**Kick-off: companion robot for care homes**

We make care equipment and sell it through specialist dealers, who install and service it. Their care-home customers are short of staff at night. They ask for a wheeled companion robot, without arms, that has an animated face and a touch screen on its body. It patrols corridors, makes video calls, reminds residents of medicine and calls for help.

Plan on 500 a year for four years. Parts and assembly should stay under US$4,500 each, tooling apart.

- **Size:** within 600 x 600 mm on the floor and 1,350 mm high. It turns on the spot in a 700 mm circle. Up to 45 kg.
- **Screen:** wholly between 500 and 950 mm above the floor, for people in chairs.
- **Floors:** smooth vinyl (friction 0.3), bevelled door strips up to 8 mm, ramps of 1:12. At least 0.8 m/s.
- **Stopping:** within 0.5 m on the level. It holds on a ramp without power, yet staff can wheel it away with a flat battery.
- **Safety:** it never drives down a stair. A push of under 50 N anywhere on its front edge triggers a stop, and so can staff by hand. It will be assessed to ISO 13482.
- **Steadiness:** it stands on a 10 degree tilt in any direction, and takes 200 N pressed down on the front of its body.
- **Energy:** 24 V, 85 W while driving, 8 hours on a charge, full again in 8 hours overnight.
- **Our dock:** two contacts 56 mm apart and 125 mm above the floor, 6 A; infrared beacon at 160 mm.
- **Cleaning:** wiped daily. A spilt cup must not reach the electronics.
- **Service:** a dealer changes the battery in 15 minutes with hand tools.

We have an assembly hall, an electronics bench and a small machine shop. Suppliers nearby cast, mould, form, print and extrude, work sheet, tube, wood and rubber, and paint and plate.

**Design reasoning**

**Turning beside a bed**

1. *Loads.* I budget 39 kg, or 383 N: 38.3 kg for the pieces, the rest for harness, board components and paint. A 1:12 ramp pulls with 383 x 0.083 = 32 N, and I allow 15 N for rolling.

2. *The driven axle goes in the middle, with four casters round it.* Two driven wheels at one end and a caster at the other would be simpler. But on a base 534 mm long with its axle 100 mm from one end, the tail sweeps a circle of at least 868 mm. With the axle amidships the farthest corner is about 282 mm out, a circle of 564 mm.

**Keeping the tyres on the floor**

3. *Each wheel has its own sprung arm.* Six rigid wheels would leave the driven pair hanging at the foot of a ramp. There the front casters stand 125 x 0.083 = 10 mm up, which lifts the axle 6 mm. A crest asks for 6 mm the other way, and a door strip for 8 mm up. The arm is 132 mm long and swings 7 degrees down and 4 up: 16 and 9 mm. Nothing joins the two arms, so one tyre can follow a dip without unloading the other.

4. *A long, soft spring.* It gives 1.18 N/mm x 50 mm = 59 N. With 25 N of motor, each tyre presses with about 85 N and loses only 7 N at the foot of a ramp. The casters keep 213 N. The pivot is low, 61 mm up, because braking takes 61 / 132 = 0.46 N off the tyres for each newton.

5. *Hub motors, not geared motors with belts.* Each wheel needs (32 + 15) / 2 x 0.0825 = 1.9 N m, and a 165 mm direct-drive hub is rated at 5. At 180 rpm it would do 1.55 m/s; the controller holds it to 0.85. There are no gears to hear at night, and the cost aim favours one bought unit with its bearings, encoder and brake. The tyre's middle lies between the hub's two bearings. At the 12 N m peak, four M6 screws on a 36 mm circle carry 12 / (4 x 0.018) = 167 N each. The arm is milled 6061, 20 mm thick, on bronze bushes and a 10 mm steel pin.

**A body for someone in a chair**

6. *The column leans back 5 degrees.* Screen and face then look up toward a seated person, and the head's weight moves back over the base. The 12-inch screen is mounted in portrait, from 599 to 855 mm above the floor.

7. *Two tubes carry it, not the shells.* Load-bearing shells would put every lean into their seams. Two 30 x 30 x 2 mm aluminium tubes stand in pockets of both chassis plates, with the harness between them. Two bent shelves reach forward to the front shell. A 2 mm shelf alone would sag over 7 mm under its 100 N share of the hand load, so a gusset on edge braces each side.

8. *Weight low and to the rear.* The base plate is 6 mm steel and the upper deck 4 mm aluminium. The 7 kg battery lies crosswise behind the axle, against the column's weight in front.

**Seeing stairs and people**

9. *The lidar looks out of a slot under the column.* On top of the head it would miss legs and low furniture. The slot is 36 mm high, and its back wall is a vee swept 31 degrees, which leaves over 240 degrees of view. Depth cameras, sonars and infrared rangers fill in the near field.

10. *Stairs are sensed twice.* Two rangers measure the floor about 420 mm ahead of the front casters and slow the robot to 0.3 m/s. Four sensors then look straight down, the front pair 84 mm ahead of the casters. A stop from 0.3 m/s takes 39 mm, plus 15 mm of delay.

11. *Contact and stop.* A rubber rail on a sliding steel carrier works two switches. They trip after 2.5 mm, at 2 x 0.59 x 10.5 = 12 N plus friction. The stop button sits on top of the back pack and is pressed down inside the wheelbase, so the press does not tip the robot. Each of its two contacts drops one of two relays in series. The hub brakes close by spring, and a latching handle at the rear lifts them by cable.

**Wiping and spills**

12. *Few seams, and a roof over the boards.* Foam strips lie behind the crown, waist and deck seams. A bent hood roofs both circuit boards and drains to the sides.

**Making 500 a year**

- *Large covers:* injection-moulded ABS, 3 mm, painted. Thermoforming has cheaper tools, but every boss, lug and sensor collar would be glued on; the base front alone has ten. Over 2,000 sets moulding suits the cost aim better. Fittings lie along the pull, and the few holes across it are drilled.
- *Frame, shelves, brackets:* laser-cut and bent sheet, because cast frames would need tools of their own. Steel brackets are zinc plated.
- *Curved windows:* acrylic, laser cut and bent hot, in single curves only.
- *Posts, pins, guide bushes, contacts:* turned from bar.
- *Clevises and uprights:* sawn from extrusions and drilled in jigs.
- *Switch blocks and side lights:* nylon powder and resin printing, without tools.
- *Bumper rail:* pressed EPDM.
- *Bought:* hub motors, casters, battery, driver, computers, screens, sensors, stop button, brake release, seals.

**Cables**

- Motor leads leave through the hollow axles and hang in a slack loop for the arms' travel.
- One trunk climbs between the uprights, behind the lidar's view.
- Each light has its own two-pin plug, so a side cover comes off alone.
- Some other sockets share a housing and rely on their legends; check them before the battery goes in.

**Assembly**

1. Casters and cliff sensors under the base plate; then arms with motors, springs and towers.
2. Driver, battery tray, posts, uprights, and the loaded upper deck.
3. Rear brackets, brake release, base front, bumper, slot floor, hood, waist band.
4. Shelves with gussets, computer rack, head and crown.
5. Front shell, rear shell, side covers; then battery and rear cover.

**Check against the brief**

- *Size:* met; 516 x 534 x 1,192 mm, and 552 mm long with the release handle out.
- *Turning circle:* met, 564 mm.
- *Mass:* met on the 39 kg estimate; 6 kg over would still pass. To be weighed.
- *Screen height:* met, 599 to 855 mm.
- *Speed:* met, 0.85 m/s, the limit that stairs set.
- *Ramps:* met by calculation when driving forward: torque and travel suffice, and at friction 0.3 the tyres grip with 0.3 x 156 / 0.86 = 54 N against the 47 needed. Backing up, 41 to 45 N fall short, so the navigation computer must plan every climb forward.
- *Door strips:* 8 of 9 mm travel used; climbing to be tested.
- *Stopping:* 0.3 x 170 / 1.14 = 45 N stops 39 kg from 0.85 m/s in 0.31 m, plus 0.04 m of delay. To be tested.
- *Holding without power:* met; the tyres grip with at least 41 N, at the foot of a ramp, against 32. The hand release frees the wheels.
- *Stairs:* 54 mm used, of 84 ahead and 78 astern. At friction 0.3, slowing from 0.9 m/s to 0.3 takes up to 312 + 45 = 357 mm, but only about 335 lie between the two readings, so the controller keeps to 0.85 m/s everywhere (274 + 43 = 317 mm at 39 kg), as it may not know of every stair. Just after a change of direction, until the casters have swung round, only 34 to 40 mm are there, so the controller sets off at 0.2 m/s, which takes 17 + 10 = 27 mm. To be tested, also on dark and shiny floors.
- *Front push under 50 N:* met across the front by calculation. At the rail's extreme ends a square push turns the bumper about its far guide, with a lever of 218 mm against the near spring's 276: 0.59 x 10.3 x 276 / 218 = 8 N plus friction. Straight from the side the lever is only 72 mm, which makes 23 N, and friction may hold it fast. Both are to be tested; if either takes 50 N, the ends need pressure-sensitive strips, which the model doesn't have.
- *Stop by hand:* met; the button, about 0.94 m up, cuts the drive and closes the brakes.
- *ISO 13482:* missed for now, as a light push at head height topples it (see the end); the rest is to be tested.
- *10 degree tilt:* with the weight an estimated 250 mm up, it overturns no sooner than about 18 degrees. Casters may lift first, and it then leans on its springs. To be tested.
- *200 N on the front:* up to 21 N m forward. The weight acts an estimated 137 mm behind the front casters' wheels, and the sprung tyres push up 125 mm behind them, so the rear casters lift at 383 x 0.137 - 170 x 0.125 = 31 N m. To be tested.
- *24 V, 85 W:* not shown yet; electronics 54, brakes 12, relays and driver 4, rolling 15 are estimates that use up all 85. If a prototype draws more, the electronics must save it.
- *8 hours:* met on paper by a new pack, too close to call for an aged one; the 40 Ah pack gives 960 Wh x 0.9 / 85 W = 10.2 h when new, and 960 x 0.9 x 0.8 / 85 = 8.1 h with a fifth of its capacity lost. A pack of 35 Ah, 1 kg lighter, would fall short once it had lost more than a tenth. The aged pack leaves 1 W to spare, so the draw must be measured.
- *Recharge in 8 hours:* met in standby, 40 / 6 = 6.7 h; missed with the computers awake, about 10 h. So the controller must keep it in standby while it charges, taking no calls. Whether the homes can do without it for those hours is a question to the buyer, still open; if not, the dock must supply more than 6 A.
- *Dock:* met; the contacts are 56 mm apart and 125 mm up, the receiver at 160 mm.
- *Spills and wiping:* to be tested.
- *Battery change:* six screws and two plugs; to be timed.
- *Cost:* not costed. Bought hub motors, sheet frame and moulded-in fittings serve it, but parts and assembly must be priced against the US$4,500 before release.

**Toppled by 36 N at the head**

The weak spot I can't accept is a forward push at head height. With the front casters blocked, an estimated 383 x 0.104 = 40 N m overturns it, about 36 N at 1.1 m. Just after reversing, a backward push is hardly better: the rear casters' wheels then stand 136 mm behind the weight, or 109 once it leans on its springs, and 383 x 0.109 = 42 N m is about 38 N. I rule out its sale as a walking aid, and the manual must say so. The front casters must move forward, with the bumper and cliff sensors, which also helps under the 200 N: each 10 mm adds 383 x 0.01 = 4 N m, and the footprint leaves 66 mm. Out of the same 66 mm, the rear casters must move back with their own cliff sensors. How far, and with how much ballast, has to be worked out for a resident leaning on it; ramp travel, tyre grip and the braking room before a stair must then be checked again, as 0.85 m/s is too fast above about 41 kg.

The model that follows has neither the casters' move nor the ballast yet, and must have both before its release.

design.py (build123d, millimetres) builds the pieces and their assembly, and ends with product, the parts list, where each made piece names the folder of its shop programs. Its other words: bodies: what moves as one, the first standing still; joins: how the copies of a body hold; joints: a tree, each at 0 in the pose drawn; stops: copies that meet at the end of a range; followers: pushed along until they touch; rolls: how it runs on the floor; springs: their two ends; cables: drawn only; order: each copy with the way it comes from, and how far; show: about six seconds of the product at work; along: threaded on before the wire is fixed; yearly: how many are made in a year; spec: the ratings, loads, sizes and flows of such a product; drives: what moves each axis. Part 1 of 4:

FILE: design.py
"""A wheeled companion robot for care homes: a leaning column with a face and a chest screen on a differential-drive base."""

import math
from bisect import bisect
from collections import namedtuple
from functools import cache
from itertools import accumulate

from build123d import *


SIDES = (1, -1)  # the robot's left, then its right
WALL, SEAM, DRAFT, LEAD_IN = 3, 0.6, 1.5, 0.5
CLEAR = {3: 3.4, 4: 4.5, 5: 5.5, 6: 6.6}  # ISO 273 clearance holes
PILOT = {2.9: 2.3, 3.9: 3.2}  # bores for thread-forming screws

# Column. Its pieces are drawn upright and lean back with COLUMN.
LEAN, COLUMN_Y = 5, -140
COLUMN = Pos(0, COLUMN_Y, 0) * Rot(-LEAN, 0, 0)
COLUMN_HALF, COLUMN_DEEP, COLUMN_FULL = 159, 118, (3, 3)  # the shells part on the flanks
HEAD_Z, HEAD_H, APEX_Y = 1035, 154, -86
WAIST_Z, WAIST_SLOPE, BAND_TAPER = 440, 29, 0.8
CROWN_FRONT = [(0, 1046), (-44, 1068), (-70, 1098), (-86, 1132), (-96, 1160), (-104, 1200)]
CROWN_REAR = [(0, 1046), (-8, 1072), (-24, 1098), (-42, 1128), (-57, 1158), (-64, 1200)]
TONGUE_Z, TONGUE_HALF, TONGUE_FLARE = 1137, 32, (1174, 14)  # the height from which it flares into the crown, and the radius
FACE_Z, FACE_Y, FACE_R, PANE = 1033, -115, 430, 2
FACE = [(0, 85), (38, 83), (70, 71), (92, 44), (102, 10), (103, -15), (97, -48), (76, -71), (42, -82), (0, -85)]
WHISKER_H, WHISKER_T, WHISKER_END, WHISKER_CORNER, TAPE = 30, 2, (153, -48), 13, 0.2
LONG_WHISKER, SHORT_WHISKER = (1016, (83, -112)), (980, (114, -100))  # height, inner tip
CHEST_Z, CHEST_Y, RIM_Y, LEDGE_Y, LEDGE = 715, -135, -129, -123, 30
CHEST = [(0, 204), (55, 199), (93, 187), (119, 166), (131, 132), (133, 70), (133, 0), (133, -60), (131, -115), (121, -152), (98, -180), (56, -197), (0, -204)]
SURROUND = [(RIM_Y, 4, 4), (-127, 7, 8), (-122, 10, 14), (-112, 12.5, 22), (-96, 15, 29), (-75, 17.5, 35), (-50, 20, 40)]  # depth, growth across and up
PANEL_GAP, PANEL_EDGE = 0.7, 19  # the gap round the chest panel, and the width of its rounded edge
SCREEN, SCREEN_Z, CALL_CAMERA_Z, LENS_D = (159, 257), 718, 874, 14
SLIT, BELLY_Z, BELLY_Y = (97, 13), 472, -115
PACK = [(55, 144, 640, 933), (176, 138, 715, 928), (186, 134, 724, 924), (190, 126, 734, 916)]  # depth, half width, bottom, top
PACK_Y = PACK[-1][0]
PACK_FALL = (PACK[0][3] - PACK[1][3]) / (PACK[1][0] - PACK[0][0])
SCOOP_AT, SCOOP_TURN, SCOOP_Z, SCOOP_RAMP, SCOOP_BLEND = (158, 18), 18, (820, 940), 12, 60  # where a hollow starts on each flank, how it turns in toward the pack, its heights, and how its ends run out
BUTTON_Y = 151  # the stop button stands on the pack and is pressed down, inside the wheelbase
STOP_HOLE, STOP_PEG = 22.5, (3.2, 14.5)  # IEC 60947-5-1 panel hole, and one for the stop switch's peg
SCREEN_GASKET, SPEAKER_GASKET, MICROPHONE_GASKET = 1, 4, 2  # as squeezed
SCREEN_FOAM, SPEAKER_FOAM, MICROPHONE_FOAM = 1.5, 6, 3  # free; each gasket is drawn into what presses on it
LAP, LAP_T, BAND_SEAL = 6, 1.5, (8, 4)  # how far a sealing strip reaches each way from its seam, its thickness, and the section of the seal round the band

# Base
SKIRT_Z, DECK_Z, CEILING_Z, SHOULDER_Z, HUMP_Z = 50, 266, 302, 270, 436
BASE_FOOT, BASE_SHOULDER, BASE_FULL = (224, -236, 262), (221, -234, 254), (3.4, 3.3)  # half width, front, rear
HUMP_FRONT = -150
POD = [(198, 138, 240), (225, 127, 232), (243, 114, 222), (254, 101, 213), (258, 90, 206)]  # distance out, half length, top
POD_BLEND = 25
SLOT_Y, SLOT_SWEEP, SLOT_CORNER = -128, 31, 6  # the slot's back wall is a vee behind the lidar
FRONT_HALF, REAR_HALF = 159, 110
FRONT_R, FRONT_Y = 280, -255
FRONT_CENTRE = FRONT_Y + FRONT_R
FACET_Z, FACET_Y, FACET_R = 238, -243, 440  # where the facet starts, and the front and radius of its upper edge
FACET_LEAN = math.degrees(math.atan2(FACET_Y - FRONT_Y, DECK_Z - FACET_Z))
BASE_SLIT_Z, BASE_SLIT_Y = 251, -242
SILL = 20  # the window's sill falls away under the camera's view
STRIP_HALF, BEIGE_STRIP, BLACK_STRIP = 150, (183, 28), (116, 34)  # middle, height
SIDE_LIGHT, SIDE_LIGHT_R, SIDE_LIGHT_W = [(-61, 342), (-12, 424), (75, 342)], 36, 7
SIDE_LIGHT_T, SIDE_LED = 5, (6, 2)  # the depth of the opal arch, and the section of the strip behind it
RAIL_TOP, RAIL_Y, RAIL_END, RAIL_DEEP, RAIL_WALL, RAIL_ROUND = 79, -272, (224, -156), 22, 4, 4.5
RAIL_CUSHION, RAIL_RIBS, RAIL_RIB = 12, range(-44, 45, 8), 3  # ribs keep the carrier's edge this far behind the rail's face
NOTCH_Z, NOTCH_Y = RAIL_TOP + 1.5, RAIL_END[1] + 12.5
LIDAR_Y, LIDAR_D, COLLAR = -174, 59, (57.5, 84, 1.5)
LIDAR_GAP, DECK_GAP = 3, 1.5  # under the waist band's floor, and round the deck for its seal

# Running gear
TRACK, WHEEL_D, TYRE_W = 410, 165, 45
AXLE_Z = WHEEL_D / 2
CASTER_D, CASTER_W, TRAIL = 65, 38, 22
CASTERS = [(s * x, y) for x, y in ((86, -147), (130, 170)) for s in SIDES]
CASTER_PLATE, CASTER_HOLES = (77, 67, 2.5), [(a * 30, b * 25) for a in SIDES for b in SIDES]  # the usual top plate with holes at 60 x 50
ARM_X, ARM_T, PIVOT_Y, PIVOT_Z = 160, 20, -132, 61  # a low pivot, so that braking takes little load off the tyre
DROOP, BUMP = 7, 4  # the wheel drops 16, of which a 20 mm sill under the front casters takes 12, and rises 9
ARM_EYE, ARM_SLOT, ARM_NECK, ARM_NOSE = 22, 8, (21, 33), 72
MOTOR_X = ARM_X + ARM_T / 2
MOTOR_HOLES = [(18 * math.cos(math.radians(a)), 18 * math.sin(math.radians(a))) for a in (45, 135, 225, 315)]  # 4 x M6 on 36
AXLE_D, PIN_D, BUSH_D, BUSH_FLANGE = 17, 10, 13, 1.5
SEAT_Z, SEAT_T, SEAT_H, SEAT_D, SEAT_TAP, SPIGOT_D = 112.5, 2, 6, 27, 11, 20.4
SPRING = dict(wire=2, outer=25, active_coils=11, free_length=103, fitted_length=53)
TOWER_Z = SEAT_Z + 2 * SEAT_T + SPRING["fitted_length"]
BUFFER_Y, BUFFER_D, BUFFER_H = 54, 15, 10
CLEVIS_W, CLEVIS_H, CLEVIS_T, CLEVIS_WEB, CLEVIS_SPAN, CLEVIS_HOLES = 35.6, 36, 6, 10, (-14, 30), (-6, 22)
CLEVIS_DOWELS, DOWEL, DOWEL_DEEP, DOWEL_HOLE = [(7.5, -9), (-7.5, 25)], (4, 12), 7, 4.1  # ISO 2338 pins set each wheel's toe within 0.2 degrees
PIN_HEAD, PIN_GROOVE, PIN_L = (15, 3), (8, CLEVIS_W + 0.5, 1.05), CLEVIS_W + 4  # groove for DIN 6799 - 8

# Bumper
STROKE, CARRIER_Z, CARRIER_T, CARRIER_Y, CARRIER_FINGER, CASTER_SWEEP = 10, 60, 3, -182, 196, 46
GUIDES, GUIDE_D, NECK_D = [(0, -228), (132, -191), (-132, -191)], 20, 8
ROCK, ROCK_ROOM = 2, 3  # the bumper slides and rocks on its middle bush; the outer two never meet the flanks of their windows
BLOCK_X, BLOCK_Y, BLOCK_L, BLOCK_FLOOR, SWITCH_Z = 157, -158, 22, 67, 55
RETURN_X, SWITCH_X, SWITCH_W, SWITCH_PITCH, SWITCH_GAP, SWITCH_TRAVEL = 144, 164, 23, 15, 1, 11
RETURN_SPRING = dict(wire=0.8, outer=9, active_coils=11, free_length=39, fitted_length=31)
PUSH_Z = CARRIER_Z + CARRIER_T / 2

# Chassis
PLATE_Z, PLATE_T, UPPER_Z, UPPER_T = 86, 6, 233, 4
PLATE_TOP, UPPER_TOP = PLATE_Z + PLATE_T, UPPER_Z + UPPER_T
POSTS, POST_D, POST_TAP, POST_HOLE = [(s * 122, y) for y in (-104, 130) for s in SIDES], 16, 14, 6.2
POST_L = UPPER_Z - PLATE_TOP
UPRIGHT_X, UPRIGHT_Y, TUBE, TUBE_WALL, UPRIGHT_TOP = 75, 70, 30, 2, 1040
TUBE_PLAY = 0.3  # in the pockets of base plate, upper deck and waist band, which locate the uprights
ANGLE_BOLT, ANGLE_REACH, ANGLE_PITCH = 22, 18, 24
RIVET_D, RIVET_HEAD, RIVET_L = 7, 8, 12  # blind rivet nuts M5 with a flush head
TOWER_FOOT, TOWER_WEB, TOWER_T, TOWER_END = 102, 125, 5, 14
BATTERY, TRAY_T, TRAY_W, STRAP_Y, STRAP_X, PAD_T = (210, 134, 120), 1.5, 170, 165, 120, 4
DRIVER_Y, DRIVER_FOOT, NAVIGATOR_Y, VESA, SOCKET = -158, 4, -124, 75, 6
NAVIGATOR_EARS, LIDAR_PLATE, LIDAR_PLATE_HOLES = (124, 80), (90, 54), (76, 40)
REAR_Y, REAR_X, REAR_REACH, REAR_FOOT = 240, 42, 18, 18
BATTERY_STOP_X, BATTERY_STOP_Y = 14, REAR_Y - 2 * REAR_FOOT
BATTERY_Y = BATTERY_STOP_Y - 0.5 - BATTERY[1] / 2  # crosswise and far back, against tipping forward
RELEASE, RELEASE_Y, RELEASE_PITCH, RELEASE_EAR = (32, 50, 36), 180, 44, 3  # the brakes' hand release hangs under the base plate
PULL, PULL_Y, PULL_Z, PULL_ROD, RELEASE_STROKE, PULL_NOTCH = (48, 10, 12), 255, 56, 6, 20, (54, 15)  # its handle lies in a notch of the rear skirt
PAD_Y, MAIN_SWITCH_Z, CONTACT_X, CONTACT_Z = 252, 195, 28, 125
CONTACT_HEAD, CONTACT_STUD, CONTACT_RELIEF = (22, 8), 14, (3.8, 1.6)
THIN_NUT_H, TERMINAL_T, BARREL_RISE, BARREL_L = 2.5, 0.8, 9.5, 12
RECEIVER_Z, RECEIVER_LENS, RECEIVER_T = 160, 9, 6
LUG_T, LUG_W = 2.5, 20
FRONT_LUGS_LOW, FRONT_LUGS_HIGH = [(s * 75, -225) for s in SIDES], [(s * 55, -226) for s in SIDES]
SIDE_LUGS_LOW, SIDE_LUGS_HIGH = [(196, -112), (196, 112)], [(187, -133), (187, 150)]
SONAR_X, GRILLE = 118, (54, 22)  # the outer sonars, and the open port ahead of each
RANGER_X, SENSOR_D = 105, 16
REAR_SONARS = [(s * 76, 255, 112) for s in SIDES]
REAR_CLIFFS, CLIFF_PITCH, CLIFF_BODY = [(s * 100, 226) for s in SIDES], 22, (14, 12, 12)  # 78 behind each rear caster as it reverses
FRONT_CLIFFS, CLIFF_NOTCH = [(x, -209) for x, _ in CASTERS[:2]], (24, 6)  # straight down, 84 ahead of each front caster, through notches in the bumper's carrier
CLIFF_AT, CLIFF_DIP, CLIFF_TOE = (120, -188), 20, 18  # two rangers measure the floor 420 ahead through the black strip: a step makes their reading jump, a ramp makes it drift
CLIFF_RISE, CLIFF_FEET, CLIFF_PORT = 40, [(s * 8, 26) for s in SIDES], (130, 124, 12)
STANDS, DECK_RESTS = [(0, -96), (124, -38), (-124, -38)], [(s * 125, -195) for s in SIDES]
GROMMETS, GROMMET_HOLE = [(36, -38), (0, -38), (-36, -38), (-98, 48), (85, -150), (70, 220), (-70, 220)], 26
CABLE_SLOT, CABLE_SLOT_Y, CLIP_STAND, DRIVE_LEAD_Z = (90, 36), -75, 10, 160
LOW_LEAD_Z, MOTOR_LEAD_Z = PLATE_Z - CLIP_STAND, PLATE_Z - 2 * CLIP_STAND
LEAD_X, LOOP_Y = {"cliff": 9, "brake": 18, "motor": 26}, {"motor": 40, "brake": 62}  # under the base plate
POWER_BOARD, POWER_AT, CONTROL_BOARD, CONTROL_AT, BOARD_T, BOARD_EDGE = (150, 100), (0, 135), (110, 70), (0, 40), 1.6, 5
BOARD_Z = UPPER_Z + 12
HOOD_HALF, HOOD_T, HOOD_Y, HOOD_RISE, HOOD_LIP = 106, 1, (-24, 30, 195), (55, 90), 8  # front, step and rear; its gutter's and its roof's height over the upper deck
HOOD_STANDS = [[(s * 96, y) for s in SIDES] for y in (18, 178)]
BASE_CAMERA, BASE_LENS, CAMERA_DIP, CAMERA_FOOT = (80, 14, 14), (-237, 252), 12, (36, 9)  # it sees the floor from 330 ahead of the bumper
POWER_PLUGS = {"battery": (54, 32), "drive": (-54, 32), "charge": (64, 8), "switch": (28, 6), "release": (-65, -27), "stop": (-54.5, -42), "navigator": (-30, -42), "column": (-17, -42), "brakes": (8, -42), "link": (44.5, -42)}
CONTROL_PLUGS = {"link": (26, 27), "navigator": (-38, -28), "floor": (-48, -11), "cliff": (-22, -28), "bumper": (-7, -28), "ranger": (8, -28), "sonar": (25, -28), "driver": (40, -28), "left lights": (48, 4), "right lights": (-48, 4), "rear sonar": (-37, 27), "dock": (-23, 27), "pack": (-12, 27)}
LIGHT_PLUG_PITCH = 8  # between the two sockets of one side's lights

# Column frame
SHEET, SHELF_Z, SHELF_Y, SHELF_HALF, FLANGE, APRON = 2, (526, 985), -82, 124, 50, 68
BOSS_X, BOSS_DROP, WELL_RISE, BOLT_RISE = 112, 20, 35, 28  # the lower bosses lie above the waist band's rim
CAMERA_PITCH, HEAD_DROP, HEAD_SCREW_X, CALL_CAMERA_PITCH, MICROPHONE_X, MICROPHONE_H = 45, 33, 70, 28, 9, 15
TUBE_FRONT, TUBE_REAR = UPRIGHT_Y - TUBE / 2, UPRIGHT_Y + TUBE / 2
GUSSET_X, GUSSET_NOSE, GUSSET_FLANGE = UPRIGHT_X + TUBE / 2, (-66, -30), 26  # heights count from the shelf's top
GUSSET_BOLTS, GUSSET_SCREWS = (-26, 14), [(GUSSET_X + 16, z) for z in (-57, -39)]
TRUNK_Y, TRUNK_X = UPRIGHT_Y - 2, {"supply": -17, "data": -32, "stop": -50}
RACK_BOLTS, FAN_Z, COMPUTER_Z, SPEAKER_X, SPEAKER_Z = (600, 875), 610, 705, 47, 815
COMPUTER, NAVIGATOR, DRIVER, FAN_LEAD, ANTENNA = (105, 105, 28), (110, 110, 36), (128, 96, 22), (44, FAN_Z + 12), (70, 885)
HEAD_TOP, CROWN_BOSSES = 1168, [(s * 24, -72) for s in SIDES]
PANEL_BOSSES = [(s * x, CHEST_Z + z) for s in SIDES for x, z in ((56, -178), (113, 0), (56, 180))]
PANEL_GATE_Z = CHEST_Z + 32
SCREEN_BOSSES = [(s * 94, SCREEN_Z + z) for s in SIDES for z in (-75, 75)]


def sin(angle):
    return math.sin(math.radians(angle))


def cos(angle):
    return math.cos(math.radians(angle))


def tan(angle):
    return math.tan(math.radians(angle))


def corners(width, height, x=0, y=0):
    return [(x + a * width / 2, y + b * height / 2) for b in SIDES for a in SIDES]


def both(spots):
    return [(s * x, y) for s in SIDES for x, y in spots]


def upright_y(z):
    """Where the middle of a leaning upright is at a height above the floor."""
    return COLUMN_Y + UPRIGHT_Y / cos(LEAN) + z * tan(LEAN)


def upright_z(z):
    """The same place, measured along the column."""
    return z / cos(LEAN) + UPRIGHT_Y * tan(LEAN)


def front_y(x, radius):
    return FRONT_CENTRE - math.sqrt(radius**2 - x**2)


# Hole patterns that two pieces share
ANGLE_Z = (PLATE_TOP + ANGLE_BOLT, UPPER_Z - ANGLE_BOLT)
ANGLE_SCREWS = [both([(UPRIGHT_X + TUBE / 2 + ANGLE_REACH, upright_y(z) + s * ANGLE_PITCH / 2) for s in SIDES]) for z in ANGLE_Z]
CASTER_SCREWS = [(x + a, y + b) for x, y in CASTERS for a, b in CASTER_HOLES]
CLEVIS_SCREWS = both([(ARM_X, PIVOT_Y + y) for y in CLEVIS_HOLES])
DOWELS = [(s * ARM_X - x, PIVOT_Y + y) for s in SIDES for x, y in CLEVIS_DOWELS]
RELEASE_SCREWS = both([(RELEASE_PITCH / 2, RELEASE_Y)])
TOWER_SCREWS = both([(TOWER_FOOT, y) for y in (0, BUFFER_Y)])
STRAP_SCREWS = both([(STRAP_X, STRAP_Y + s * 12) for s in SIDES])
DRIVER_SCREWS = [(s * 70, DRIVER_Y + 11) for s in SIDES]
SWITCH_SCREWS = both([(SWITCH_X + s * SWITCH_PITCH / 2, BLOCK_Y) for s in SIDES])
CLIFF_SCREWS = [(x + s * CLIFF_PITCH / 2, y) for x, y in REAR_CLIFFS + FRONT_CLIFFS for s in SIDES]
CLIFF_BRACKETS = [Pos(s * CLIFF_AT[0], CLIFF_AT[1], PLATE_TOP) * Rot(0, 0, s * CLIFF_TOE) for s in SIDES]
CLIFF_BRACKET_SCREWS = [tuple((place * Pos(*foot)).position)[:2] for place in CLIFF_BRACKETS for foot in CLIFF_FEET]
REAR_SCREWS = [(s * 24, REAR_Y - REAR_FOOT) for s in SIDES]
BATTERY_STOP_SCREWS = [(x + BATTERY_STOP_X, y) for x, y in REAR_SCREWS]
REAR_WELLS = [(s * REAR_X, z) for z in (PLATE_Z - REAR_REACH, UPPER_TOP + REAR_REACH) for s in SIDES]
LIDAR_SCREWS, LIDAR_PLATE_SCREWS = corners(40, 40, 0, LIDAR_Y), corners(*LIDAR_PLATE_HOLES, 0, LIDAR_Y)
BASE_CAMERA_SEAT = Pos(0, *BASE_LENS) * Rot(90 + CAMERA_DIP, 0, 0) * Pos(0, 0, -BASE_CAMERA[2])
CAMERA_LEG = (BASE_CAMERA_SEAT * Pos(0, 0, -SHEET / 2)).position
CAMERA_KNEE = CAMERA_LEG.Y + (CAMERA_LEG.Z - UPPER_TOP - SHEET / 2) * tan(CAMERA_DIP)
CAMERA_BRACKET_SCREWS = both([(CAMERA_FOOT[0], round(CAMERA_KNEE + CAMERA_FOOT[1]))])
NAVIGATOR_SCREWS = corners(*NAVIGATOR_EARS, 0, NAVIGATOR_Y)
BOARD_SCREWS = [p for size, at in ((POWER_BOARD, POWER_AT), (CONTROL_BOARD, CONTROL_AT)) for p in corners(size[0] - 2 * BOARD_EDGE, size[1] - 2 * BOARD_EDGE, *at)]
FRONT_BOSSES = [(s * BOSS_X, z - BOSS_DROP) for z in SHELF_Z for s in SIDES]
SHELL_WELLS = [(s * BOSS_X, z + WELL_RISE) for z in SHELF_Z for s in SIDES]
HEAD_SCREWS = [(s * HEAD_SCREW_X, SHELF_Z[1] - HEAD_DROP) for s in SIDES]
DISPLAY_SCREWS, CALL_CAMERA_SCREWS = corners(140, 70, 0, FACE_Z + 4), both([(CALL_CAMERA_PITCH / 2, CALL_CAMERA_Z)])
FAN_SCREWS, COMPUTER_SCREWS = corners(50, 50, 0, FAN_Z), corners(VESA, VESA, 0, COMPUTER_Z)
SPEAKER_SCREWS = corners(2 * SPEAKER_X, 60, 0, SPEAKER_Z)
PLATE_TAPS = {
    5: CASTER_SCREWS + TOWER_SCREWS + STRAP_SCREWS + GUIDES + both([(ARM_X, BUFFER_Y)]),
    4: DRIVER_SCREWS + RELEASE_SCREWS + CLIFF_BRACKET_SCREWS + REAR_SCREWS + BATTERY_STOP_SCREWS + FRONT_LUGS_LOW + both(SIDE_LUGS_LOW),
    3: SWITCH_SCREWS + CLIFF_SCREWS,
}
UPPER_TAPS = {4: REAR_SCREWS + STANDS + DECK_RESTS + FRONT_LUGS_HIGH + both(SIDE_LUGS_HIGH) + NAVIGATOR_SCREWS + HOOD_STANDS[0] + HOOD_STANDS[1], 3: LIDAR_PLATE_SCREWS + CAMERA_BRACKET_SCREWS}


# Plain bodies


def brick(x, y, z):
    """A box between two values on each axis."""
    return Solid.make_box(x[1] - x[0], y[1] - y[0], z[1] - z[0], Plane((x[0], y[0], z[0])))


def rod(start, end, d, d_end=None):
    """A cylinder or cone from one point to another."""
    way = Vector(end) - Vector(start)
    plane = Plane(start, z_dir=way)
    return Solid.make_cone(d / 2, d_end / 2, way.length, plane) if d_end else Solid.make_cylinder(d / 2, way.length, plane)


def across(y):
    """The upright plane at depth y, seen from the front."""
    return Plane.XZ.offset(-y)


def rounded_wire(plane, width, height, radius, at=(0, 0)):
    with BuildSketch() as sketch:
        with Locations(at):
            SlotOverall(width, height) if 2 * radius >= height else RectangleRounded(width, height, radius)
    return plane * sketch.sketch.wire()


def recess(width, height, radius, at, floor, mouth, t, sill=0):
    """A drafted recess along y; with t, the same grown by a wall. sill: the angle at which its lower side falls away."""
    drop = abs(mouth - floor) * tan(sill)
    floor += math.copysign(t, floor - mouth)
    grow = abs(mouth - floor) * tan(2)
    ends = [rounded_wire(across(y), width + 2 * g, height + 2 * g + d, radius + g, (at[0], at[1] - d / 2)) for y, g, d in ((floor, t, 0), (mouth, t + grow, drop))]
    return Solid.make_loft(ends, True)


def oval(half, z, y, wider=0.0, higher=None, squeeze=1.0):
    """A closed curve through half an outline and its mirror image, at depth y, grown across and up."""
    across_f = (1 + wider / max(p[0] for p in half)) * squeeze
    up_f = 1 + (wider if higher is None else higher) / half[0][1]
    points = half + [(-a, b) for a, b in half[-2:0:-1]]
    steps = [0, *accumulate(math.dist(a, b) for a, b in zip(points, points[1:] + points[:1]))]
    return Wire([Edge.make_spline([(a * across_f, y, z + b * up_f) for a, b in points], periodic=True, parameters=steps)])


def boss(top, root, screw):
    """A cored boss for a thread-forming screw, from its top down into the wall."""
    length = math.dist(top, root)
    return rod(top, root, 2 * screw, 2 * screw + 2 * length * tan(0.6)) - rod(top, root, PILOT[screw] + 0.1, PILOT[screw] + 0.1 - 2 * length * tan(0.5))


def lug(seat, way, length, side, reach, gusset=0):
    """A drafted lug whose screw stands at seat. It runs along way into the wall, lies above (side 1) or below the seat, and bears on its plate at reach. gusset: the angle at which a rib rises along each edge."""
    plane = Plane(seat, x_dir=Vector(0, 0, 1).cross(Vector(way)), z_dir=way)
    ends = []
    for d in (-8, length):
        half, face, back = LUG_W / 2 + d * tan(0.6 if gusset else 1), side * (reach - d) * tan(0.55), side * (LUG_T + d * tan(0.6))
        inner, crest = LUG_W / 2 - 1.3 - d * tan(0.6), back + side * (d + 12) * tan(gusset)
        edge = [(half, face), (half, crest), (inner, crest), (inner, back)] if gusset else [(half, face), (half, back)]
        ends.append(plane * Wire.make_polygon([(x, y, d) for x, y in edge] + [(-x, y, d) for x, y in edge[::-1]]))
    return Solid.make_loft(ends, True)


def seam_rib(room, at, along, out, length, lap=(0, 0)):
    """A drafted rib that runs from a seam along the pull into its shell's wall. Its nose reaches back past the seam and carries the next shell's edge. lap: the reach and thickness of a strip that passes over the nose."""
    plane = Plane(at, x_dir=Vector(out).cross(Vector(along)), z_dir=along)
    wall = min(max(plane.to_local_coords(p).Y for p, _ in room.find_intersection_points(Axis(plane.from_local_coords((s, 0, 0)), out))) for s in SIDES)
    ends = [Wire.make_polygon([(-t, wall - deep, d), (t, wall - deep, d), (t, wall + 5, d), (-t, wall + 5, d)]) for d, t, deep in ((-7, 0.7, 9), (length, 0.7 + (length + 7) * tan(0.55), 14))]
    relief = Wire.make_polygon([(-3, wall + y, d) for y, d in ((-0.5 - lap[1], 1.5 + lap[0]), (-1.3 - lap[1], -8), (9, -8), (9, 1.5 + lap[0]))])
    return plane * (Solid.make_loft(ends, True) - Solid.extrude(Face(relief), (6, 0, 0)))


def bent(points, thickness):
    """The section of a sheet bent along its middle line, with an inside radius of one thickness."""
    with BuildSketch() as sketch:
        with BuildLine():
            FilletPolyline(*points, radius=1.5 * thickness)
            offset(amount=thickness / 2, side=Side.BOTH, kind=Kind.INTERSECTION)
        make_face()
        for end, before in ((points[0], points[1]), (points[-1], points[-2])):
            way = (Vector(end) - Vector(before)).normalized()
            with Locations(Plane(Vector(end) + way * thickness, x_dir=way, z_dir=(0, 0, 1))):
                Rectangle(2 * thickness, 2 * thickness, mode=Mode.SUBTRACT)
    return sketch.sketch


def holes(spots, d, plane=Plane.XY, depth=600):
    """Round holes through the piece in hand, square to a plane."""
    with Locations(*[plane.location * Pos(*p) for p in spots]):
        Cylinder(d / 2, depth, mode=Mode.SUBTRACT)


def turned(profile):
    """A solid of revolution about z from (radius, height) corners."""
    with BuildPart() as part:
        with BuildSketch(Plane.XZ):
            Polygon(*profile, align=None)
        revolve(axis=Axis.Z)
    return part.part


# The skin. Each body takes t, how far inside the skin it lies: 0 is the outside, WALL the room.


def bow(z, half, mid, tip, n, draft, count=16):
    """Half a level section, from side to side over its tip. n: 2 an ellipse, 3 full."""
    deep = tip - mid
    lean = tan(draft) * abs(deep)
    turns = [k * math.pi / 400 for k in range(401)]
    rise = [math.sin(a) ** (2 / n) if 0 < k < 400 else 0 for k, a in enumerate(turns)]
    fine = [Vector((half - lean * r) * math.copysign(abs(math.cos(a)) ** (2 / n), math.cos(a)), mid + deep * r, z) for a, r in zip(turns, rise)]
    run = [0, *accumulate((b - a).length for a, b in zip(fine, fine[1:]))]
    spots = [(bisect(run, s := run[-1] * k / count) - 1, s) for k in range(1, count)]
    points = [fine[0], *(fine[i] + (fine[i + 1] - fine[i]) * ((s - run[i]) / (run[i + 1] - run[i])) for i, s in spots), fine[-1]]
    ways = [Vector(-lean, way * deep, 0).normalized() * (run[-1] / count) for way in SIDES]
    return Edge.make_spline(points, ways, parameters=list(range(count + 1)), scale=False)


def section(z, half, front, mid, rear, full, draft=0.0):
    return Wire([bow(z, half, mid, tip, n, draft) for tip, n in zip((front, rear), full)])


def column_section(z, t):
    return section(z, COLUMN_HALF - t, t - COLUMN_DEEP, 0, COLUMN_DEEP - t, COLUMN_FULL, DRAFT)


@cache
def trunk(t):
    return Solid.extrude(Face(column_section(HEAD_Z, t)), (0, 0, 340 - HEAD_Z))


@cache
def column(t):
    """The trunk and its head, which stays full in front and falls away to the rear."""
    rows = [(sin(a), cos(a)) for a in range(0, 85, 7)]
    head = [
        section(HEAD_Z + (HEAD_H - t) * s, (COLUMN_HALF - t) * c**0.62, APEX_Y - (COLUMN_DEEP + APEX_Y - t) * c**0.35, APEX_Y * s**1.35, APEX_Y + (COLUMN_DEEP - APEX_Y - t) * c**1.15, COLUMN_FULL, DRAFT)
        for s, c in rows
    ]
    return trunk(t).fuse(Solid.make_loft(head))


def seam_zone(curve, side, gap):
    """All that lies ahead of (side -1) or behind the seam that runs up the column's flank and along one edge of the crown."""
    points = [(y + side * gap, z + side * gap * (0 < k < 5)) for k, (y, z) in enumerate(curve)]
    with BuildPart() as zone:
        with BuildSketch(Plane.YZ):
            with BuildLine():
                Spline(*points)
                Polyline(points[-1], (points[-1][0], 1300), (side * 400, 1300), (side * 400, 200), (points[0][0], 200), points[0])
            make_face()
        extrude(amount=300, both=True)
    return zone.part


def below_waist(gap):
    plane = Plane((0, 0, WAIST_Z + gap), x_dir=(1, 0, 0), z_dir=(0, -sin(WAIST_SLOPE), cos(WAIST_SLOPE)))
    return plane * brick((-400, 400), (-600, 600), (-500, 0))


def tongue(gap):
    """The crown's tongue over the forehead."""
    with BuildPart() as zone:
        with BuildSketch(across(-75)):
            knee, radius = TONGUE_FLARE[0], TONGUE_FLARE[1] - gap
            foot, waist = Vector(TONGUE_HALF + gap, TONGUE_Z - gap), Vector(TONGUE_HALF + gap + (knee - TONGUE_Z) * tan(4), knee)
            lip = waist + Vector(cos(4) - cos(60), sin(60) - sin(4)) * radius
            with BuildLine():
                Polyline((0, foot.Y), foot, waist)
                RadiusArc(waist, lip, radius)
                Polyline(lip, lip + Vector(sin(60), cos(60)) * 20, (0, lip.Y + 20 * cos(60)))
                mirror(about=Plane.YZ)
            make_face()
            fillet([v for v in vertices().group_by(Axis.Y)[0] if abs(v.X) > 1], 8 + gap)
        extrude(amount=80)
    return zone.part


def face_drum(t):
    return rod((0, FACE_Y + FACE_R, 800), (0, FACE_Y + FACE_R, 1300), 2 * (FACE_R - t))


@cache
def front_skin(t):
    """The column with the chest's raised surround, and the recesses for chest panel, face and belly window."""
    surround = Solid.make_loft([oval(CHEST, CHEST_Z, y + t * max(0, 1 - k / 5), wider - t, higher - t) for k, (y, wider, higher) in enumerate(SURROUND)])
    seat = Solid.make_loft([oval(CHEST, CHEST_Z, LEDGE_Y + t, t), oval(CHEST, CHEST_Z, LEDGE_Y - 20, t + 0.7)], True)
    face = Solid.make_loft([oval(FACE, FACE_Z, -90, 2 + t), oval(FACE, FACE_Z, -125, 7 + t)], True) - face_drum(PANE + 0.1 + t)
    belly = recess(SLIT[0] + 0.6, SLIT[1] + 0.6, SLIT[1], (0, BELLY_Z), BELLY_Y, BELLY_Y - 15, t)
    return column(t).fuse(surround).cut(seat).cut(face).cut(belly)


def well(x, z, floor, mouth, t):
    """A screw well along y, whose underside seats at floor."""
    return rod((x, floor + WALL - t, z), (x, mouth, z), 10 + 1.4 * t, 10 + 1.4 * t + 2 * (mouth - floor) * tan(1))


def scoop(side, t):
    """The shallow hollow in one flank, beside the pack."""
    (low, high), out = SCOOP_Z, 12
    with BuildPart() as hollow:
        with BuildSketch(Plane.XZ):
            Polygon((0, low), (out, low - out / tan(SCOOP_RAMP)), (out, high + out / tan(SCOOP_RAMP)), (0, high), align=None)
            fillet(vertices().group_by(Axis.X)[0], SCOOP_BLEND)
        extrude(amount=COLUMN_DEEP, both=True)
    return Pos(side * SCOOP_AT[0], SCOOP_AT[1]) * Rot(0, 0, 90 - side * (90 - SCOOP_TURN)) * Pos(-t, 0) * hollow.part


@cache
def rear_skin(t):
    """The column with its back pack, the hollows beside it and four screw wells."""
    rows = [(y - t * (k / 3) ** 2, half - t, low + 1.2 * t, high - t) for k, (y, half, low, high) in enumerate(PACK)]
    pack = Solid.make_loft([rounded_wire(across(y), 2 * half, high - low, half - 112, (0, (low + high) / 2)) for y, half, low, high in rows], True)
    return column(t).cut(*[scoop(s, t) for s in SIDES]).fuse(pack).cut(*[well(x, z, TUBE_FRONT, 130, t) for x, z in SHELL_WELLS])


def on_pack(x):
    """A button's seat on top of the pack."""
    return Plane((x, BUTTON_Y, PACK[0][3] - PACK_FALL * (BUTTON_Y - PACK[0][0])), x_dir=(1, 0, 0), z_dir=(0, PACK_FALL, 1))


@cache
def band(t):
    """The waist band tapers toward its floor, which is level."""
    tube = Solid.make_loft([column_section(270, t + 250 * tan(BAND_TAPER)), column_section(520, t)], True)
    return tube - COLUMN.inverse() * brick((-300, 300), (-400, 200), (100, CEILING_Z + t))


def slot(t):
    """The lidar slot: level, open to the front, with a vee for a back wall. Floor and ceiling open out to each side for draft."""
    tip, reach, middle = SLOT_Y + t / cos(SLOT_SWEEP), 400, (DECK_Z + CEILING_Z) / 2
    rows = [(x, tip + abs(x) * tan(SLOT_SWEEP), t + max(0, abs(x) - 150) * tan(1)) for x in range(-300, 301, 150)]
    return Solid.make_loft([rounded_wire(Plane.YZ.offset(x), reach, CEILING_Z - DECK_Z + 2 * flare, SLOT_CORNER + t, (rear - reach / 2, middle)) for x, rear, flare in rows], True)


def pod(t):
    """The bulge over the left wheel."""
    arches = []
    for x, half, top in POD:
        x, half, top = x - t * (x - POD[0][0]) / (POD[-1][0] - POD[0][0]), half - t, top - t
        points = [(x, -half - 2, 30), (x, -half - 1, 70), *[(x, -half * cos(a), top - half + half * sin(a)) for a in range(0, 181, 30)], (x, half + 1, 70), (x, half + 2, 30)]
        arches.append(Wire([Edge.make_spline(points), Edge.make_line(points[-1], points[0])]))
    return Solid.make_loft(arches)


@cache
def base_dome(t):
    """The tub and the hump behind the column, with the slot between them."""
    tub = [section(z, half - t, front + t, 0, rear - t, BASE_FULL) for z, (half, front, rear) in ((40, BASE_FOOT), (SHOULDER_Z, BASE_SHOULDER))]
    half, _, rear = BASE_SHOULDER
    hump = []
    for a in range(0, 85, 7):
        s, c, mid = sin(a), cos(a), -12 * (1 - cos(a))
        hump.append(section(SHOULDER_Z + (HUMP_Z - SHOULDER_Z - t) * s, (half - t) * c**0.3 * (1 - 0.02 * s), mid + (HUMP_FRONT + t) * (1 - s) ** 0.65, mid, mid + (rear - t) * c**1.15 * (1 - 0.03 * s), BASE_FULL))
    return (Solid.make_loft(tub, True) - slot(t)).fuse(Solid.make_loft(hump) - slot(t))


@cache
def side_skin(t):
    """The dome with the left pod blended into it."""
    skin, flank = base_dome(t).fuse(pod(t)), pod(t).faces().filter_by(GeomType.BSPLINE).sort_by(Axis.Z)[-1]
    root = [edge for edge in skin.edges() if (edge @ 0.5).X < POD[1][0] and (edge @ 0.5).Z > SKIRT_Z and flank.distance_to(edge @ 0.5) < 0.01]
    return skin.fillet(POD_BLEND + t, root)


def inboard(gap):
    """What lies inboard of the left cover: the base front's place ahead, the rear cover's behind."""
    step = [Wire.make_polygon([(x + gap, -400, -20), (x + gap, y, -20), (x + gap, y, z), (x + gap, -400, z)]) for x, y, z in ((REAR_HALF - 10, 65, 335), (FRONT_HALF, 60, 330))]
    return brick((-400, REAR_HALF + gap), (-400, 400), (-20, 600)).fuse(Solid.make_loft(step, True))


def front_drum(t, top=DECK_Z + 30):
    return rod((0, FRONT_CENTRE, 20), (0, FRONT_CENTRE, top), 2 * (FRONT_R - t))


def behind_facet(t):
    """All behind the facet: a drum, flatter than the base front's, that leans back."""
    low, high, radius = 10, DECK_Z + 40, FACET_R - t / cos(FACET_LEAN)
    foot = Wire.make_circle(radius, Plane((0, FRONT_Y + FACET_R - (FACET_Z - low) * tan(FACET_LEAN), low)))
    return Solid.extrude(Face(foot), (0, (high - low) * tan(FACET_LEAN), high - low))


@cache
def base_front_skin(t):
    """A drum with a crescent facet at its top, and recesses for the two strips and the window."""
    strips = [recess(2 * STRIP_HALF + 3, h + 1, h, (0, z), -200, -265, t) - front_drum(PANE + 0.1 + t) for z, h in (BEIGE_STRIP, BLACK_STRIP)]
    window = recess(SLIT[0] + 0.6, SLIT[1] + 0.6, SLIT[1] / 2, (0, BASE_SLIT_Z), BASE_SLIT_Y, -262, t, SILL)
    return (front_drum(t) & behind_facet(t)).cut(*strips, window)


# Mouldings: the solid outside, the room that is taken from it, and the bosses, ribs and lugs that stand in the room.

Moulding = namedtuple("Moulding", "body room fittings")


def shell(moulding):
    with BuildPart() as part:
        add(moulding.body)
        add(moulding.room, mode=Mode.SUBTRACT)
        if moulding.fittings:
            add(moulding.fittings)
    return part.part


def within(skin, solids):
    return [s for solid in solids for s in (solid & skin).solids()]


@cache
def front_shell():
    with BuildPart() as body:
        add(front_skin(0))
        add(seam_zone(CROWN_FRONT, -1, SEAM / 2), mode=Mode.INTERSECT)
        add([below_waist(SEAM / 2), tongue(SEAM / 2)], mode=Mode.SUBTRACT)
        add(Solid.make_loft([oval(CHEST, CHEST_Z, y, -LEDGE) for y in (-140, -105)], True), mode=Mode.SUBTRACT)
        add(Solid.make_loft([oval(FACE, FACE_Z, y, g) for y, g in ((-125, -7), (-85, -8.5))], True), mode=Mode.SUBTRACT)
        add(recess(SLIT[0] - 5, SLIT[1] - 5, SLIT[1], (0, BELLY_Z), BELLY_Y + 8, BELLY_Y - 2, 0), mode=Mode.SUBTRACT)
        holes(PANEL_BOSSES, CLEAR[3], across(LEDGE_Y), 12)
        add(brick((126, 132.6), (LEDGE_Y - 1, LEDGE_Y + 1), (PANEL_GATE_Z - 5, PANEL_GATE_Z + 5)), mode=Mode.SUBTRACT)  # room for the chest panel's gate
    bosses = [boss((x, SHELF_Y, z), (x, -108, z), 3.9) for x, z in FRONT_BOSSES]
    ribs = []  # their noses guide the rear shell
    for side in SIDES:
        for z in (600, 750, 900):
            ends = [Wire.make_polygon([(side * x, y, z + s * t) for x, s in ((inner, 1), (160, 1), (160, -1), (inner, -1))]) for y, inner, t in ((-70, 149, 1.25), (6, 150, 0.55))]
            nose = Wire.make_polygon([(side * x, y, z - 2) for x, y in ((155.5, -1), (154.5, 7), (165, 7), (165, -1))])
            ribs.append(Solid.make_loft(ends, True) - Solid.extrude(Face(nose), (0, 0, 4)))
    rests = [seam_rib(column(WALL), (0, y, z), (0, -1, 0), (s, 0, 0), 40, (LAP, LAP_T)) for y, z in CROWN_FRONT[2:4] for s in SIDES]  # under the crown's wings
    return Moulding(body.part, front_skin(WALL), within(trunk(WALL / 2), bosses + ribs) + within(column(WALL / 2), rests))


def make_front_shell():
    return shell(front_shell())


@cache
def rear_shell():
    with BuildPart() as body:
        add(rear_skin(0))
        add(seam_zone(CROWN_REAR, 1, SEAM / 2), mode=Mode.INTERSECT)
        add(below_waist(SEAM / 2), mode=Mode.SUBTRACT)
        holes(SHELL_WELLS, CLEAR[4], across(TUBE_FRONT), 10)
        with BuildSketch(across(PACK_Y + 1)):  # speaker grilles
            with Locations(*[(s * SPEAKER_X, SPEAKER_Z) for s in SIDES]):
                with GridLocations(0, 9, 1, 8):
                    SlotOverall(64, 3.5)
        extrude(amount=8, mode=Mode.SUBTRACT)
        with BuildSketch(across(COLUMN_DEEP + 1)):  # the fan's vent
            with Locations((0, FAN_Z)):
                with GridLocations(0, 9, 1, 6):
                    SlotOverall(64, 4)
        extrude(amount=9, mode=Mode.SUBTRACT)
    return Moulding(body.part, rear_skin(WALL), [])


BUTTON_HOLES = [((0, 0), STOP_HOLE), ((0, STOP_PEG[1]), STOP_PEG[0])]


def make_rear_shell():
    with BuildPart() as part:
        add(shell(rear_shell()))
        for spot, d in BUTTON_HOLES:
            holes([spot], d, on_pack(0), 10)
    return part.part


@cache
def crown():
    with BuildPart() as body:
        add(column(0))
        add(seam_zone(CROWN_FRONT, -1, -SEAM / 2) - tongue(-SEAM / 2), mode=Mode.SUBTRACT)
        add(seam_zone(CROWN_REAR, 1, -SEAM / 2), mode=Mode.SUBTRACT)
        holes([(s * MICROPHONE_X, CROWN_BOSSES[0][1]) for s in SIDES], 2.5, Plane.XY.offset(HEAD_Z + HEAD_H), 20)  # microphone ports
    bosses = [boss((x, y, HEAD_TOP), (x, y, HEAD_Z + HEAD_H), 2.9) for x, y in CROWN_BOSSES]
    return Moulding(body.part, column(WALL), within(column(WALL / 2), bosses))


def make_crown():
    return shell(crown())


@cache
def panel_skin(t):
    """A shallow lid with an elliptic edge; its room runs on past the rim."""
    deep = LEDGE_Y - CHEST_Y
    rows = [(LEDGE_Y + t / 3 - (deep - t * 2 / 3) * sin(a) / sin(80), -PANEL_GAP - t - 0.4 * sin(a) - (PANEL_EDGE - t) * (1 - cos(a)) ** 1.4) for a in range(0, 81, 10)]
    return Solid.make_loft([oval(CHEST, CHEST_Z, y, grow) for y, grow in rows])

@cache
def chest_panel():
    with BuildPart() as body:
        add(panel_skin(0))
        with BuildSketch(across(CHEST_Y - 1)):
            with Locations((0, SCREEN_Z)):
                RectangleRounded(SCREEN[0] + 0.8, SCREEN[1] + 0.8, 1.4)
            with Locations((0, CALL_CAMERA_Z)):
                Circle(LENS_D / 2 + 0.2)
        extrude(amount=-6, mode=Mode.SUBTRACT)
    bosses = [boss((x, LEDGE_Y, z), (x, CHEST_Y + 2, z), 2.9) for x, z in PANEL_BOSSES + SCREEN_BOSSES]
    return Moulding(body.part, panel_skin(WALL), bosses)


def make_chest_panel():
    return shell(chest_panel())


@cache
def waist_band():
    with BuildPart() as body:
        add(band(0))
        add(below_waist(-SEAM / 2), mode=Mode.INTERSECT)
        with BuildSketch(Plane.XY.offset(290)):  # uprights and harness
            with Locations((0, UPRIGHT_Y - 2)):
                RectangleRounded(2 * UPRIGHT_X - TUBE, TUBE + 14, 4)
            with Locations((0, UPRIGHT_Y)):
                RectangleRounded(2 * UPRIGHT_X + TUBE + 3 * TUBE_PLAY, TUBE + 2 * TUBE_PLAY, 2)
        extrude(amount=40, mode=Mode.SUBTRACT)
        seats = [(COLUMN.inverse() * Pos(x, y, CEILING_Z + WALL / 2)).position for x, y in STANDS]
        holes([tuple(p) for p in seats], 5, depth=12)
    return Moulding(body.part, band(WALL), [])


def make_waist_band():
    return shell(waist_band())


def side_light_outline(gap):
    with BuildLine() as arch:
        FilletPolyline(*SIDE_LIGHT, radius=SIDE_LIGHT_R)
    with BuildSketch(Plane.YZ.offset(150)) as outline:
        SlotArc(arch.wire(), SIDE_LIGHT_W + 2 * gap)
    return Solid.extrude(outline.sketch.face(), (90, 0, 0))


def under_skirt(lift=0.0):
    """All below the skirt's edge and the bumper's notch; both rise outward for draft."""
    with BuildPart() as zone:
        with BuildSketch(Plane.YZ.offset(90)):
            Polygon((-400, -10), (400, -10), (400, SKIRT_Z - 1 + lift), (NOTCH_Y + lift, SKIRT_Z - 1 + lift), (NOTCH_Y + lift, NOTCH_Z - 0.6 + lift), (-400, NOTCH_Z - 0.6 + lift), align=None)
            fillet(vertices().group_by(Axis.Y)[-1].sort_by(Axis.X)[-1], 7)
        extrude(amount=200, dir=(1, tan(0.7), tan(0.7)))
    return zone.part


@cache
def left_cover():
    with BuildPart() as body:
        add(side_skin(0))
        for zone in (inboard(SEAM / 2), under_skirt(), COLUMN * band(-SEAM), side_light_outline(0.2)):
            add(zone, mode=Mode.SUBTRACT)
    seats = [(x, y, z) for spots, z in ((SIDE_LUGS_LOW, PLATE_Z), (SIDE_LUGS_HIGH, UPPER_Z)) for x, y in spots]
    lugs = [lug(seat, (1, 0, 0), 60, -1, 6, gusset=14) for seat in seats]
    rests = [seam_rib(side_skin(WALL), (REAR_HALF, y, CEILING_Z), (1, 0, 0), (0, 0, 1), 70) for y in (80, 140)]  # under the rear cover's top
    return Moulding(body.part, side_skin(WALL), within(side_skin(WALL / 2), lugs + rests))


@cache
def make_left_cover():
    with BuildPart() as part:
        add(shell(left_cover()))
        holes(SIDE_LUGS_LOW, CLEAR[4], Plane.XY.offset(PLATE_Z), 10)
        holes(SIDE_LUGS_HIGH, CLEAR[4], Plane.XY.offset(UPPER_Z), 10)
    return part.part


def make_right_cover():
    with BuildPart() as part:
        add(mirror(make_left_cover(), Plane.YZ, mode=Mode.PRIVATE))
    return part.part


def sensor_y(x):
    """The front of a sensor that looks through a strip."""
    return round(front_y(abs(x) + SENSOR_D / 2, FRONT_R - PANE) + 1)


SENSORS = [(k * x, sensor_y(k * x), z) for x, z in ((SONAR_X, BEIGE_STRIP[0]), (RANGER_X, BLACK_STRIP[0])) for k in (-1, 0, 1)]
SOCKET_L = 12


def sensor_port(x, y, z, inward):
    return rod((x, y + inward * SOCKET_L, z), (x, y - inward * 12, z), SENSOR_D + 0.6)


def sensor_socket(x, y, z, inward):
    """A drafted collar behind a port; inward is the way along y into the shell."""
    bore = rod((x, y + inward * (SOCKET_L + 1), z), (x, y - inward * 13, z), SENSOR_D + 0.5, SENSOR_D + 0.05)
    return rod((x, y + inward * SOCKET_L, z), (x, y - inward * 12, z), SENSOR_D + 4, SENSOR_D + 4.8) - bore


@cache
def base_front():
    x, z, d = CLIFF_PORT
    ports = [sensor_port(*spot, 1) for spot in SENSORS] + [rod((s * x, -205, z), (s * x, -235, z), d, d + 1) for s in SIDES]
    with BuildPart() as body:
        add(base_front_skin(0))
        half = FRONT_HALF - SEAM / 2
        add(brick((-half, half), (-300, -150), (NOTCH_Z, DECK_Z)), mode=Mode.INTERSECT)
        add([*ports, recess(SLIT[0] - 5, SLIT[1] - 5, SLIT[1], (0, BASE_SLIT_Z), BASE_SLIT_Y + 8, BASE_SLIT_Y - 2, 0)], mode=Mode.SUBTRACT)
    sockets = [sensor_socket(*spot, 1) for spot in SENSORS]
    lugs = [lug((x, y, z), (0, -1, 0), 35, -1, 10) for spots, z in ((FRONT_LUGS_LOW, PLATE_Z), (FRONT_LUGS_HIGH, UPPER_Z)) for x, y in spots]
    return Moulding(body.part, base_front_skin(WALL), within(base_front_skin(WALL / 2), sockets + lugs))


def make_base_front():
    with BuildPart() as part:
        add(shell(base_front()))
        holes(FRONT_LUGS_LOW, CLEAR[4], Plane.XY.offset(PLATE_Z), 10)
        holes(FRONT_LUGS_HIGH, CLEAR[4], Plane.XY.offset(UPPER_Z), 10)
    return part.part


def rear_cover_skin(t):
    pad = recess(96, 116, 12, (0, (MAIN_SWITCH_Z + CONTACT_Z) / 2), PAD_Y, 275, t)
    return base_dome(t).cut(pad, *[well(x, z, REAR_Y, 275, t) for x, z in REAR_WELLS])


@cache
def rear_cover():
    with BuildPart() as body:
        add(rear_cover_skin(0))
        half = REAR_HALF - SEAM / 2
        add(Solid.extrude(Face(Wire.make_polygon([(-half, -5, SKIRT_Z), (half, -5, SKIRT_Z), (half, 300, SKIRT_Z), (-half, 300, SKIRT_Z)])), (0, 0, 450)), mode=Mode.INTERSECT)
        add(COLUMN * band(-SEAM), mode=Mode.SUBTRACT)
        add(brick((-200, 200), (-50, 40), (0, 380)), mode=Mode.SUBTRACT)
        holes(REAR_WELLS, CLEAR[4], across(REAR_Y), 10)
        holes([(s * CONTACT_X, CONTACT_Z) for s in SIDES], CLEAR[5], across(PAD_Y), 10)
        holes([(0, RECEIVER_Z)], RECEIVER_LENS + 0.4, across(PAD_Y), 10)
        with Locations((0, PAD_Y, MAIN_SWITCH_Z)):
            Box(19, 10, 12.7, mode=Mode.SUBTRACT)  # snap-in rocker switch
        add([sensor_port(*spot, -1) for spot in REAR_SONARS], mode=Mode.SUBTRACT)
        add(recess(PULL_NOTCH[0], 2 * PULL_NOTCH[1], 5, (0, SKIRT_Z), PAD_Y, 275, 0), mode=Mode.SUBTRACT)
    return Moulding(body.part, rear_cover_skin(WALL), within(base_dome(WALL / 2), [sensor_socket(*spot, -1) for spot in REAR_SONARS]))


def make_rear_cover():
    return shell(rear_cover())


def rail_line(inset):
    """The bumper's outline, moved in; it is closed across its ends."""
    x, y = RAIL_END
    knee = 175
    radius = FRONT_CENTRE - RAIL_Y - inset
    share = radius / (FRONT_CENTRE - RAIL_Y)
    with BuildSketch() as outline:
        with BuildLine():
            start = (knee * share, front_y(knee * share, radius))
            nose = ThreePointArc(start, (0, RAIL_Y + inset), (-start[0], start[1]))
            TangentArc(start, (x - inset, y), tangent=-(nose % 0))
            TangentArc(nose @ 1, (inset - x, y), tangent=nose % 1)
            Line((x - inset, y), (inset - x, y))
        make_face()
    return outline.sketch.face()


@cache
def bumper_rail():
    """A rubber channel, open below: its ribs and its rear leg sit on the carrier, and its front leg stands clear of the steel as a cushion."""
    with BuildPart() as body:
        with BuildSketch(Plane.XY.offset(SKIRT_Z)):
            add(rail_line(0))
        extrude(amount=RAIL_TOP - SKIRT_Z, dir=(0, 0, 1))
        draft(faces().filter_by(Plane.XY, reverse=True), Plane.XY.offset(SKIRT_Z), 1)
        fillet(edges().group_by(Axis.Z)[-1], RAIL_ROUND)
        with BuildSketch():
            add(rail_line(RAIL_DEEP))
            with Locations((0, RAIL_END[1])):
                Rectangle(2 * (RAIL_END[0] - RAIL_DEEP) - 0.4, 1)
        extrude(amount=100, mode=Mode.SUBTRACT)
    with BuildPart() as room:
        with BuildSketch(Plane.XY.offset(SKIRT_Z - 5)):
            add(rail_line(RAIL_WALL))
        extrude(amount=CARRIER_Z + CARRIER_T - SKIRT_Z + 5)
        for z, flare in ((SKIRT_Z - 5, 1.4), (CARRIER_Z + CARRIER_T, 0)):  # the carrier's way out through both ends
            with BuildSketch(Plane.XY.offset(z)):
                with Locations((0, RAIL_END[1] - 0.6)):
                    Rectangle(2 * (RAIL_END[0] - RAIL_WALL + 0.2 + flare), 8 + flare, align=(Align.CENTER, Align.MIN))
        loft(ruled=True)
        with BuildSketch(Plane.XY.offset(SKIRT_Z)):
            add(rail_line(RAIL_WALL + 0.5))
            add(rail_line(RAIL_DEEP - RAIL_WALL), mode=Mode.SUBTRACT)
            with Locations((0, RAIL_END[1])):
                Rectangle(500, 2 * RAIL_WALL, mode=Mode.SUBTRACT)
        extrude(amount=RAIL_TOP - RAIL_WALL - SKIRT_Z)
    with BuildPart() as ribs:
        with BuildSketch(Plane.XY.offset(SKIRT_Z + 3)):
            with Locations(*[Pos(0, FRONT_CENTRE) * Rot(0, 0, angle) * Pos(0, -FRONT_R) for angle in RAIL_RIBS]):
                Rectangle(RAIL_RIB, 60)
            add(rail_line(RAIL_WALL - 1), mode=Mode.INTERSECT)
            add(rail_line(RAIL_DEEP - RAIL_WALL + 1), mode=Mode.SUBTRACT)
        extrude(amount=RAIL_TOP - RAIL_WALL - SKIRT_Z - 2)
        with BuildSketch(Plane.XY.offset(SKIRT_Z)):
            add(rail_line(RAIL_CUSHION))
        extrude(amount=CARRIER_Z + CARRIER_T - SKIRT_Z, mode=Mode.SUBTRACT)
    return Moulding(body.part, room.part - ribs.part, [])


def make_bumper_rail():
    return shell(bumper_rail())


# Windows, strips and trims


def make_face_window():
    with BuildPart() as part:
        add(face_drum(0) - face_drum(PANE))
        add(Solid.make_loft([oval(FACE, FACE_Z, y) for y in (-125, -90)], True), mode=Mode.INTERSECT)
    return part.part


def strip(height):
    """A round-ended strip that follows the base front, about the middle of that curve."""
    turn = math.degrees(math.asin(STRIP_HALF / FRONT_R) - height / 2 / FRONT_R)
    with BuildPart() as part:
        with BuildSketch():
            Polygon((0, 0), (-400 * sin(turn), -400 * cos(turn)), (400 * sin(turn), -400 * cos(turn)), align=None)
        extrude(amount=height / 2, both=True)
        add([rod((s * 250 * sin(turn), -250 * cos(turn), 0), (s * 300 * sin(turn), -300 * cos(turn), 0), height - 0.02) for s in SIDES])
        with BuildSketch():
            Circle(FRONT_R)
            Circle(FRONT_R - PANE, mode=Mode.SUBTRACT)
        extrude(amount=height, both=True, mode=Mode.INTERSECT)
    return part.part


MESH_WIRE, MESH_PITCH = 0.3, 2  # 72% open
GRILLE_TURNS = [math.degrees(math.asin(x / FRONT_R)) for x, _, _ in SENSORS[:3]]


def sound_port(gap):
    with BuildPart() as port:
        with BuildSketch(across(10 - FRONT_R)):
            SlotOverall(GRILLE[0] + 2 * gap, GRILLE[1] + 2 * gap)
        extrude(amount=15)
    return port.part


def make_sonar_strip():
    with BuildPart() as part:
        add(strip(BEIGE_STRIP[1]))
        add([Rot(0, 0, turn) * sound_port(0) for turn in GRILLE_TURNS], mode=Mode.SUBTRACT)
    return part.part


def make_sonar_grille():
    """A shallow cup of wire cloth, flush with the strip. Its weave is drawn flat and its rim closed"""
    with BuildPart() as wires:
        with BuildSketch(across(10 - FRONT_R)):
            Rectangle(*GRILLE)
            with GridLocations(MESH_PITCH, MESH_PITCH, GRILLE[0] // MESH_PITCH, GRILLE[1] // MESH_PITCH):
                Rectangle(MESH_PITCH - MESH_WIRE, MESH_PITCH - MESH_WIRE, mode=Mode.SUBTRACT)
        extrude(amount=15)
        Cylinder(FRONT_R - MESH_WIRE, 2 * GRILLE[1], mode=Mode.SUBTRACT)
    with BuildPart() as part:
        add(sound_port(-0.1) - sound_port(-0.1 - MESH_WIRE))
        add(wires.part & sound_port(-0.2))
        add(strip(BEIGE_STRIP[1]), mode=Mode.INTERSECT)
    return part.part


def make_ranger_window():
    return strip(BLACK_STRIP[1])


def make_camera_window():
    with BuildPart() as part:
        with BuildSketch():
            SlotOverall(*SLIT)
        extrude(amount=PANE)
    return part.part


def chord(tip):
    """The middle of the line between a whisker's ends, with x along it."""
    return Plane((Vector(*tip) + Vector(*WHISKER_END)) / 2, x_dir=Vector(*WHISKER_END) - Vector(*tip), z_dir=(0, 0, 1)).location


def whisker(tip):
    """A trim, round at its inner end and blunt at the outer, that lies on the column's corner, about its chord."""
    outside, inside = (chord(tip).inverse() * Solid.extrude(Face(column_section(-60, -TAPE - t)), (0, 0, 120)) for t in (WHISKER_T, 0))
    with BuildPart() as body:
        with BuildSketch(across(5)):
            length = math.dist(tip, WHISKER_END)
            SlotOverall(length - 2, WHISKER_H)
            with Locations((length / 4, 0)):
                RectangleRounded(length / 2, WHISKER_H, WHISKER_CORNER)
        extrude(amount=35)
        add(outside, mode=Mode.INTERSECT)
    return Moulding(body.part, inside, [])


def make_long_whisker():
    return shell(whisker(LONG_WHISKER[1]))


def make_short_whisker():
    return shell(whisker(SHORT_WHISKER[1]))


@cache
def make_left_light():
    with BuildPart() as part:
        add(side_light_outline(0.1) & base_dome(0))
        add(base_dome(SIDE_LIGHT_T), mode=Mode.SUBTRACT)
    return part.part


def make_right_light():
    with BuildPart() as part:
        add(mirror(make_left_light(), Plane.YZ, mode=Mode.PRIVATE))
    return part.part


DIFFUSER_T, DIFFUSER_R, DIFFUSER_HALF = 3, 40, FRONT_HALF - 2
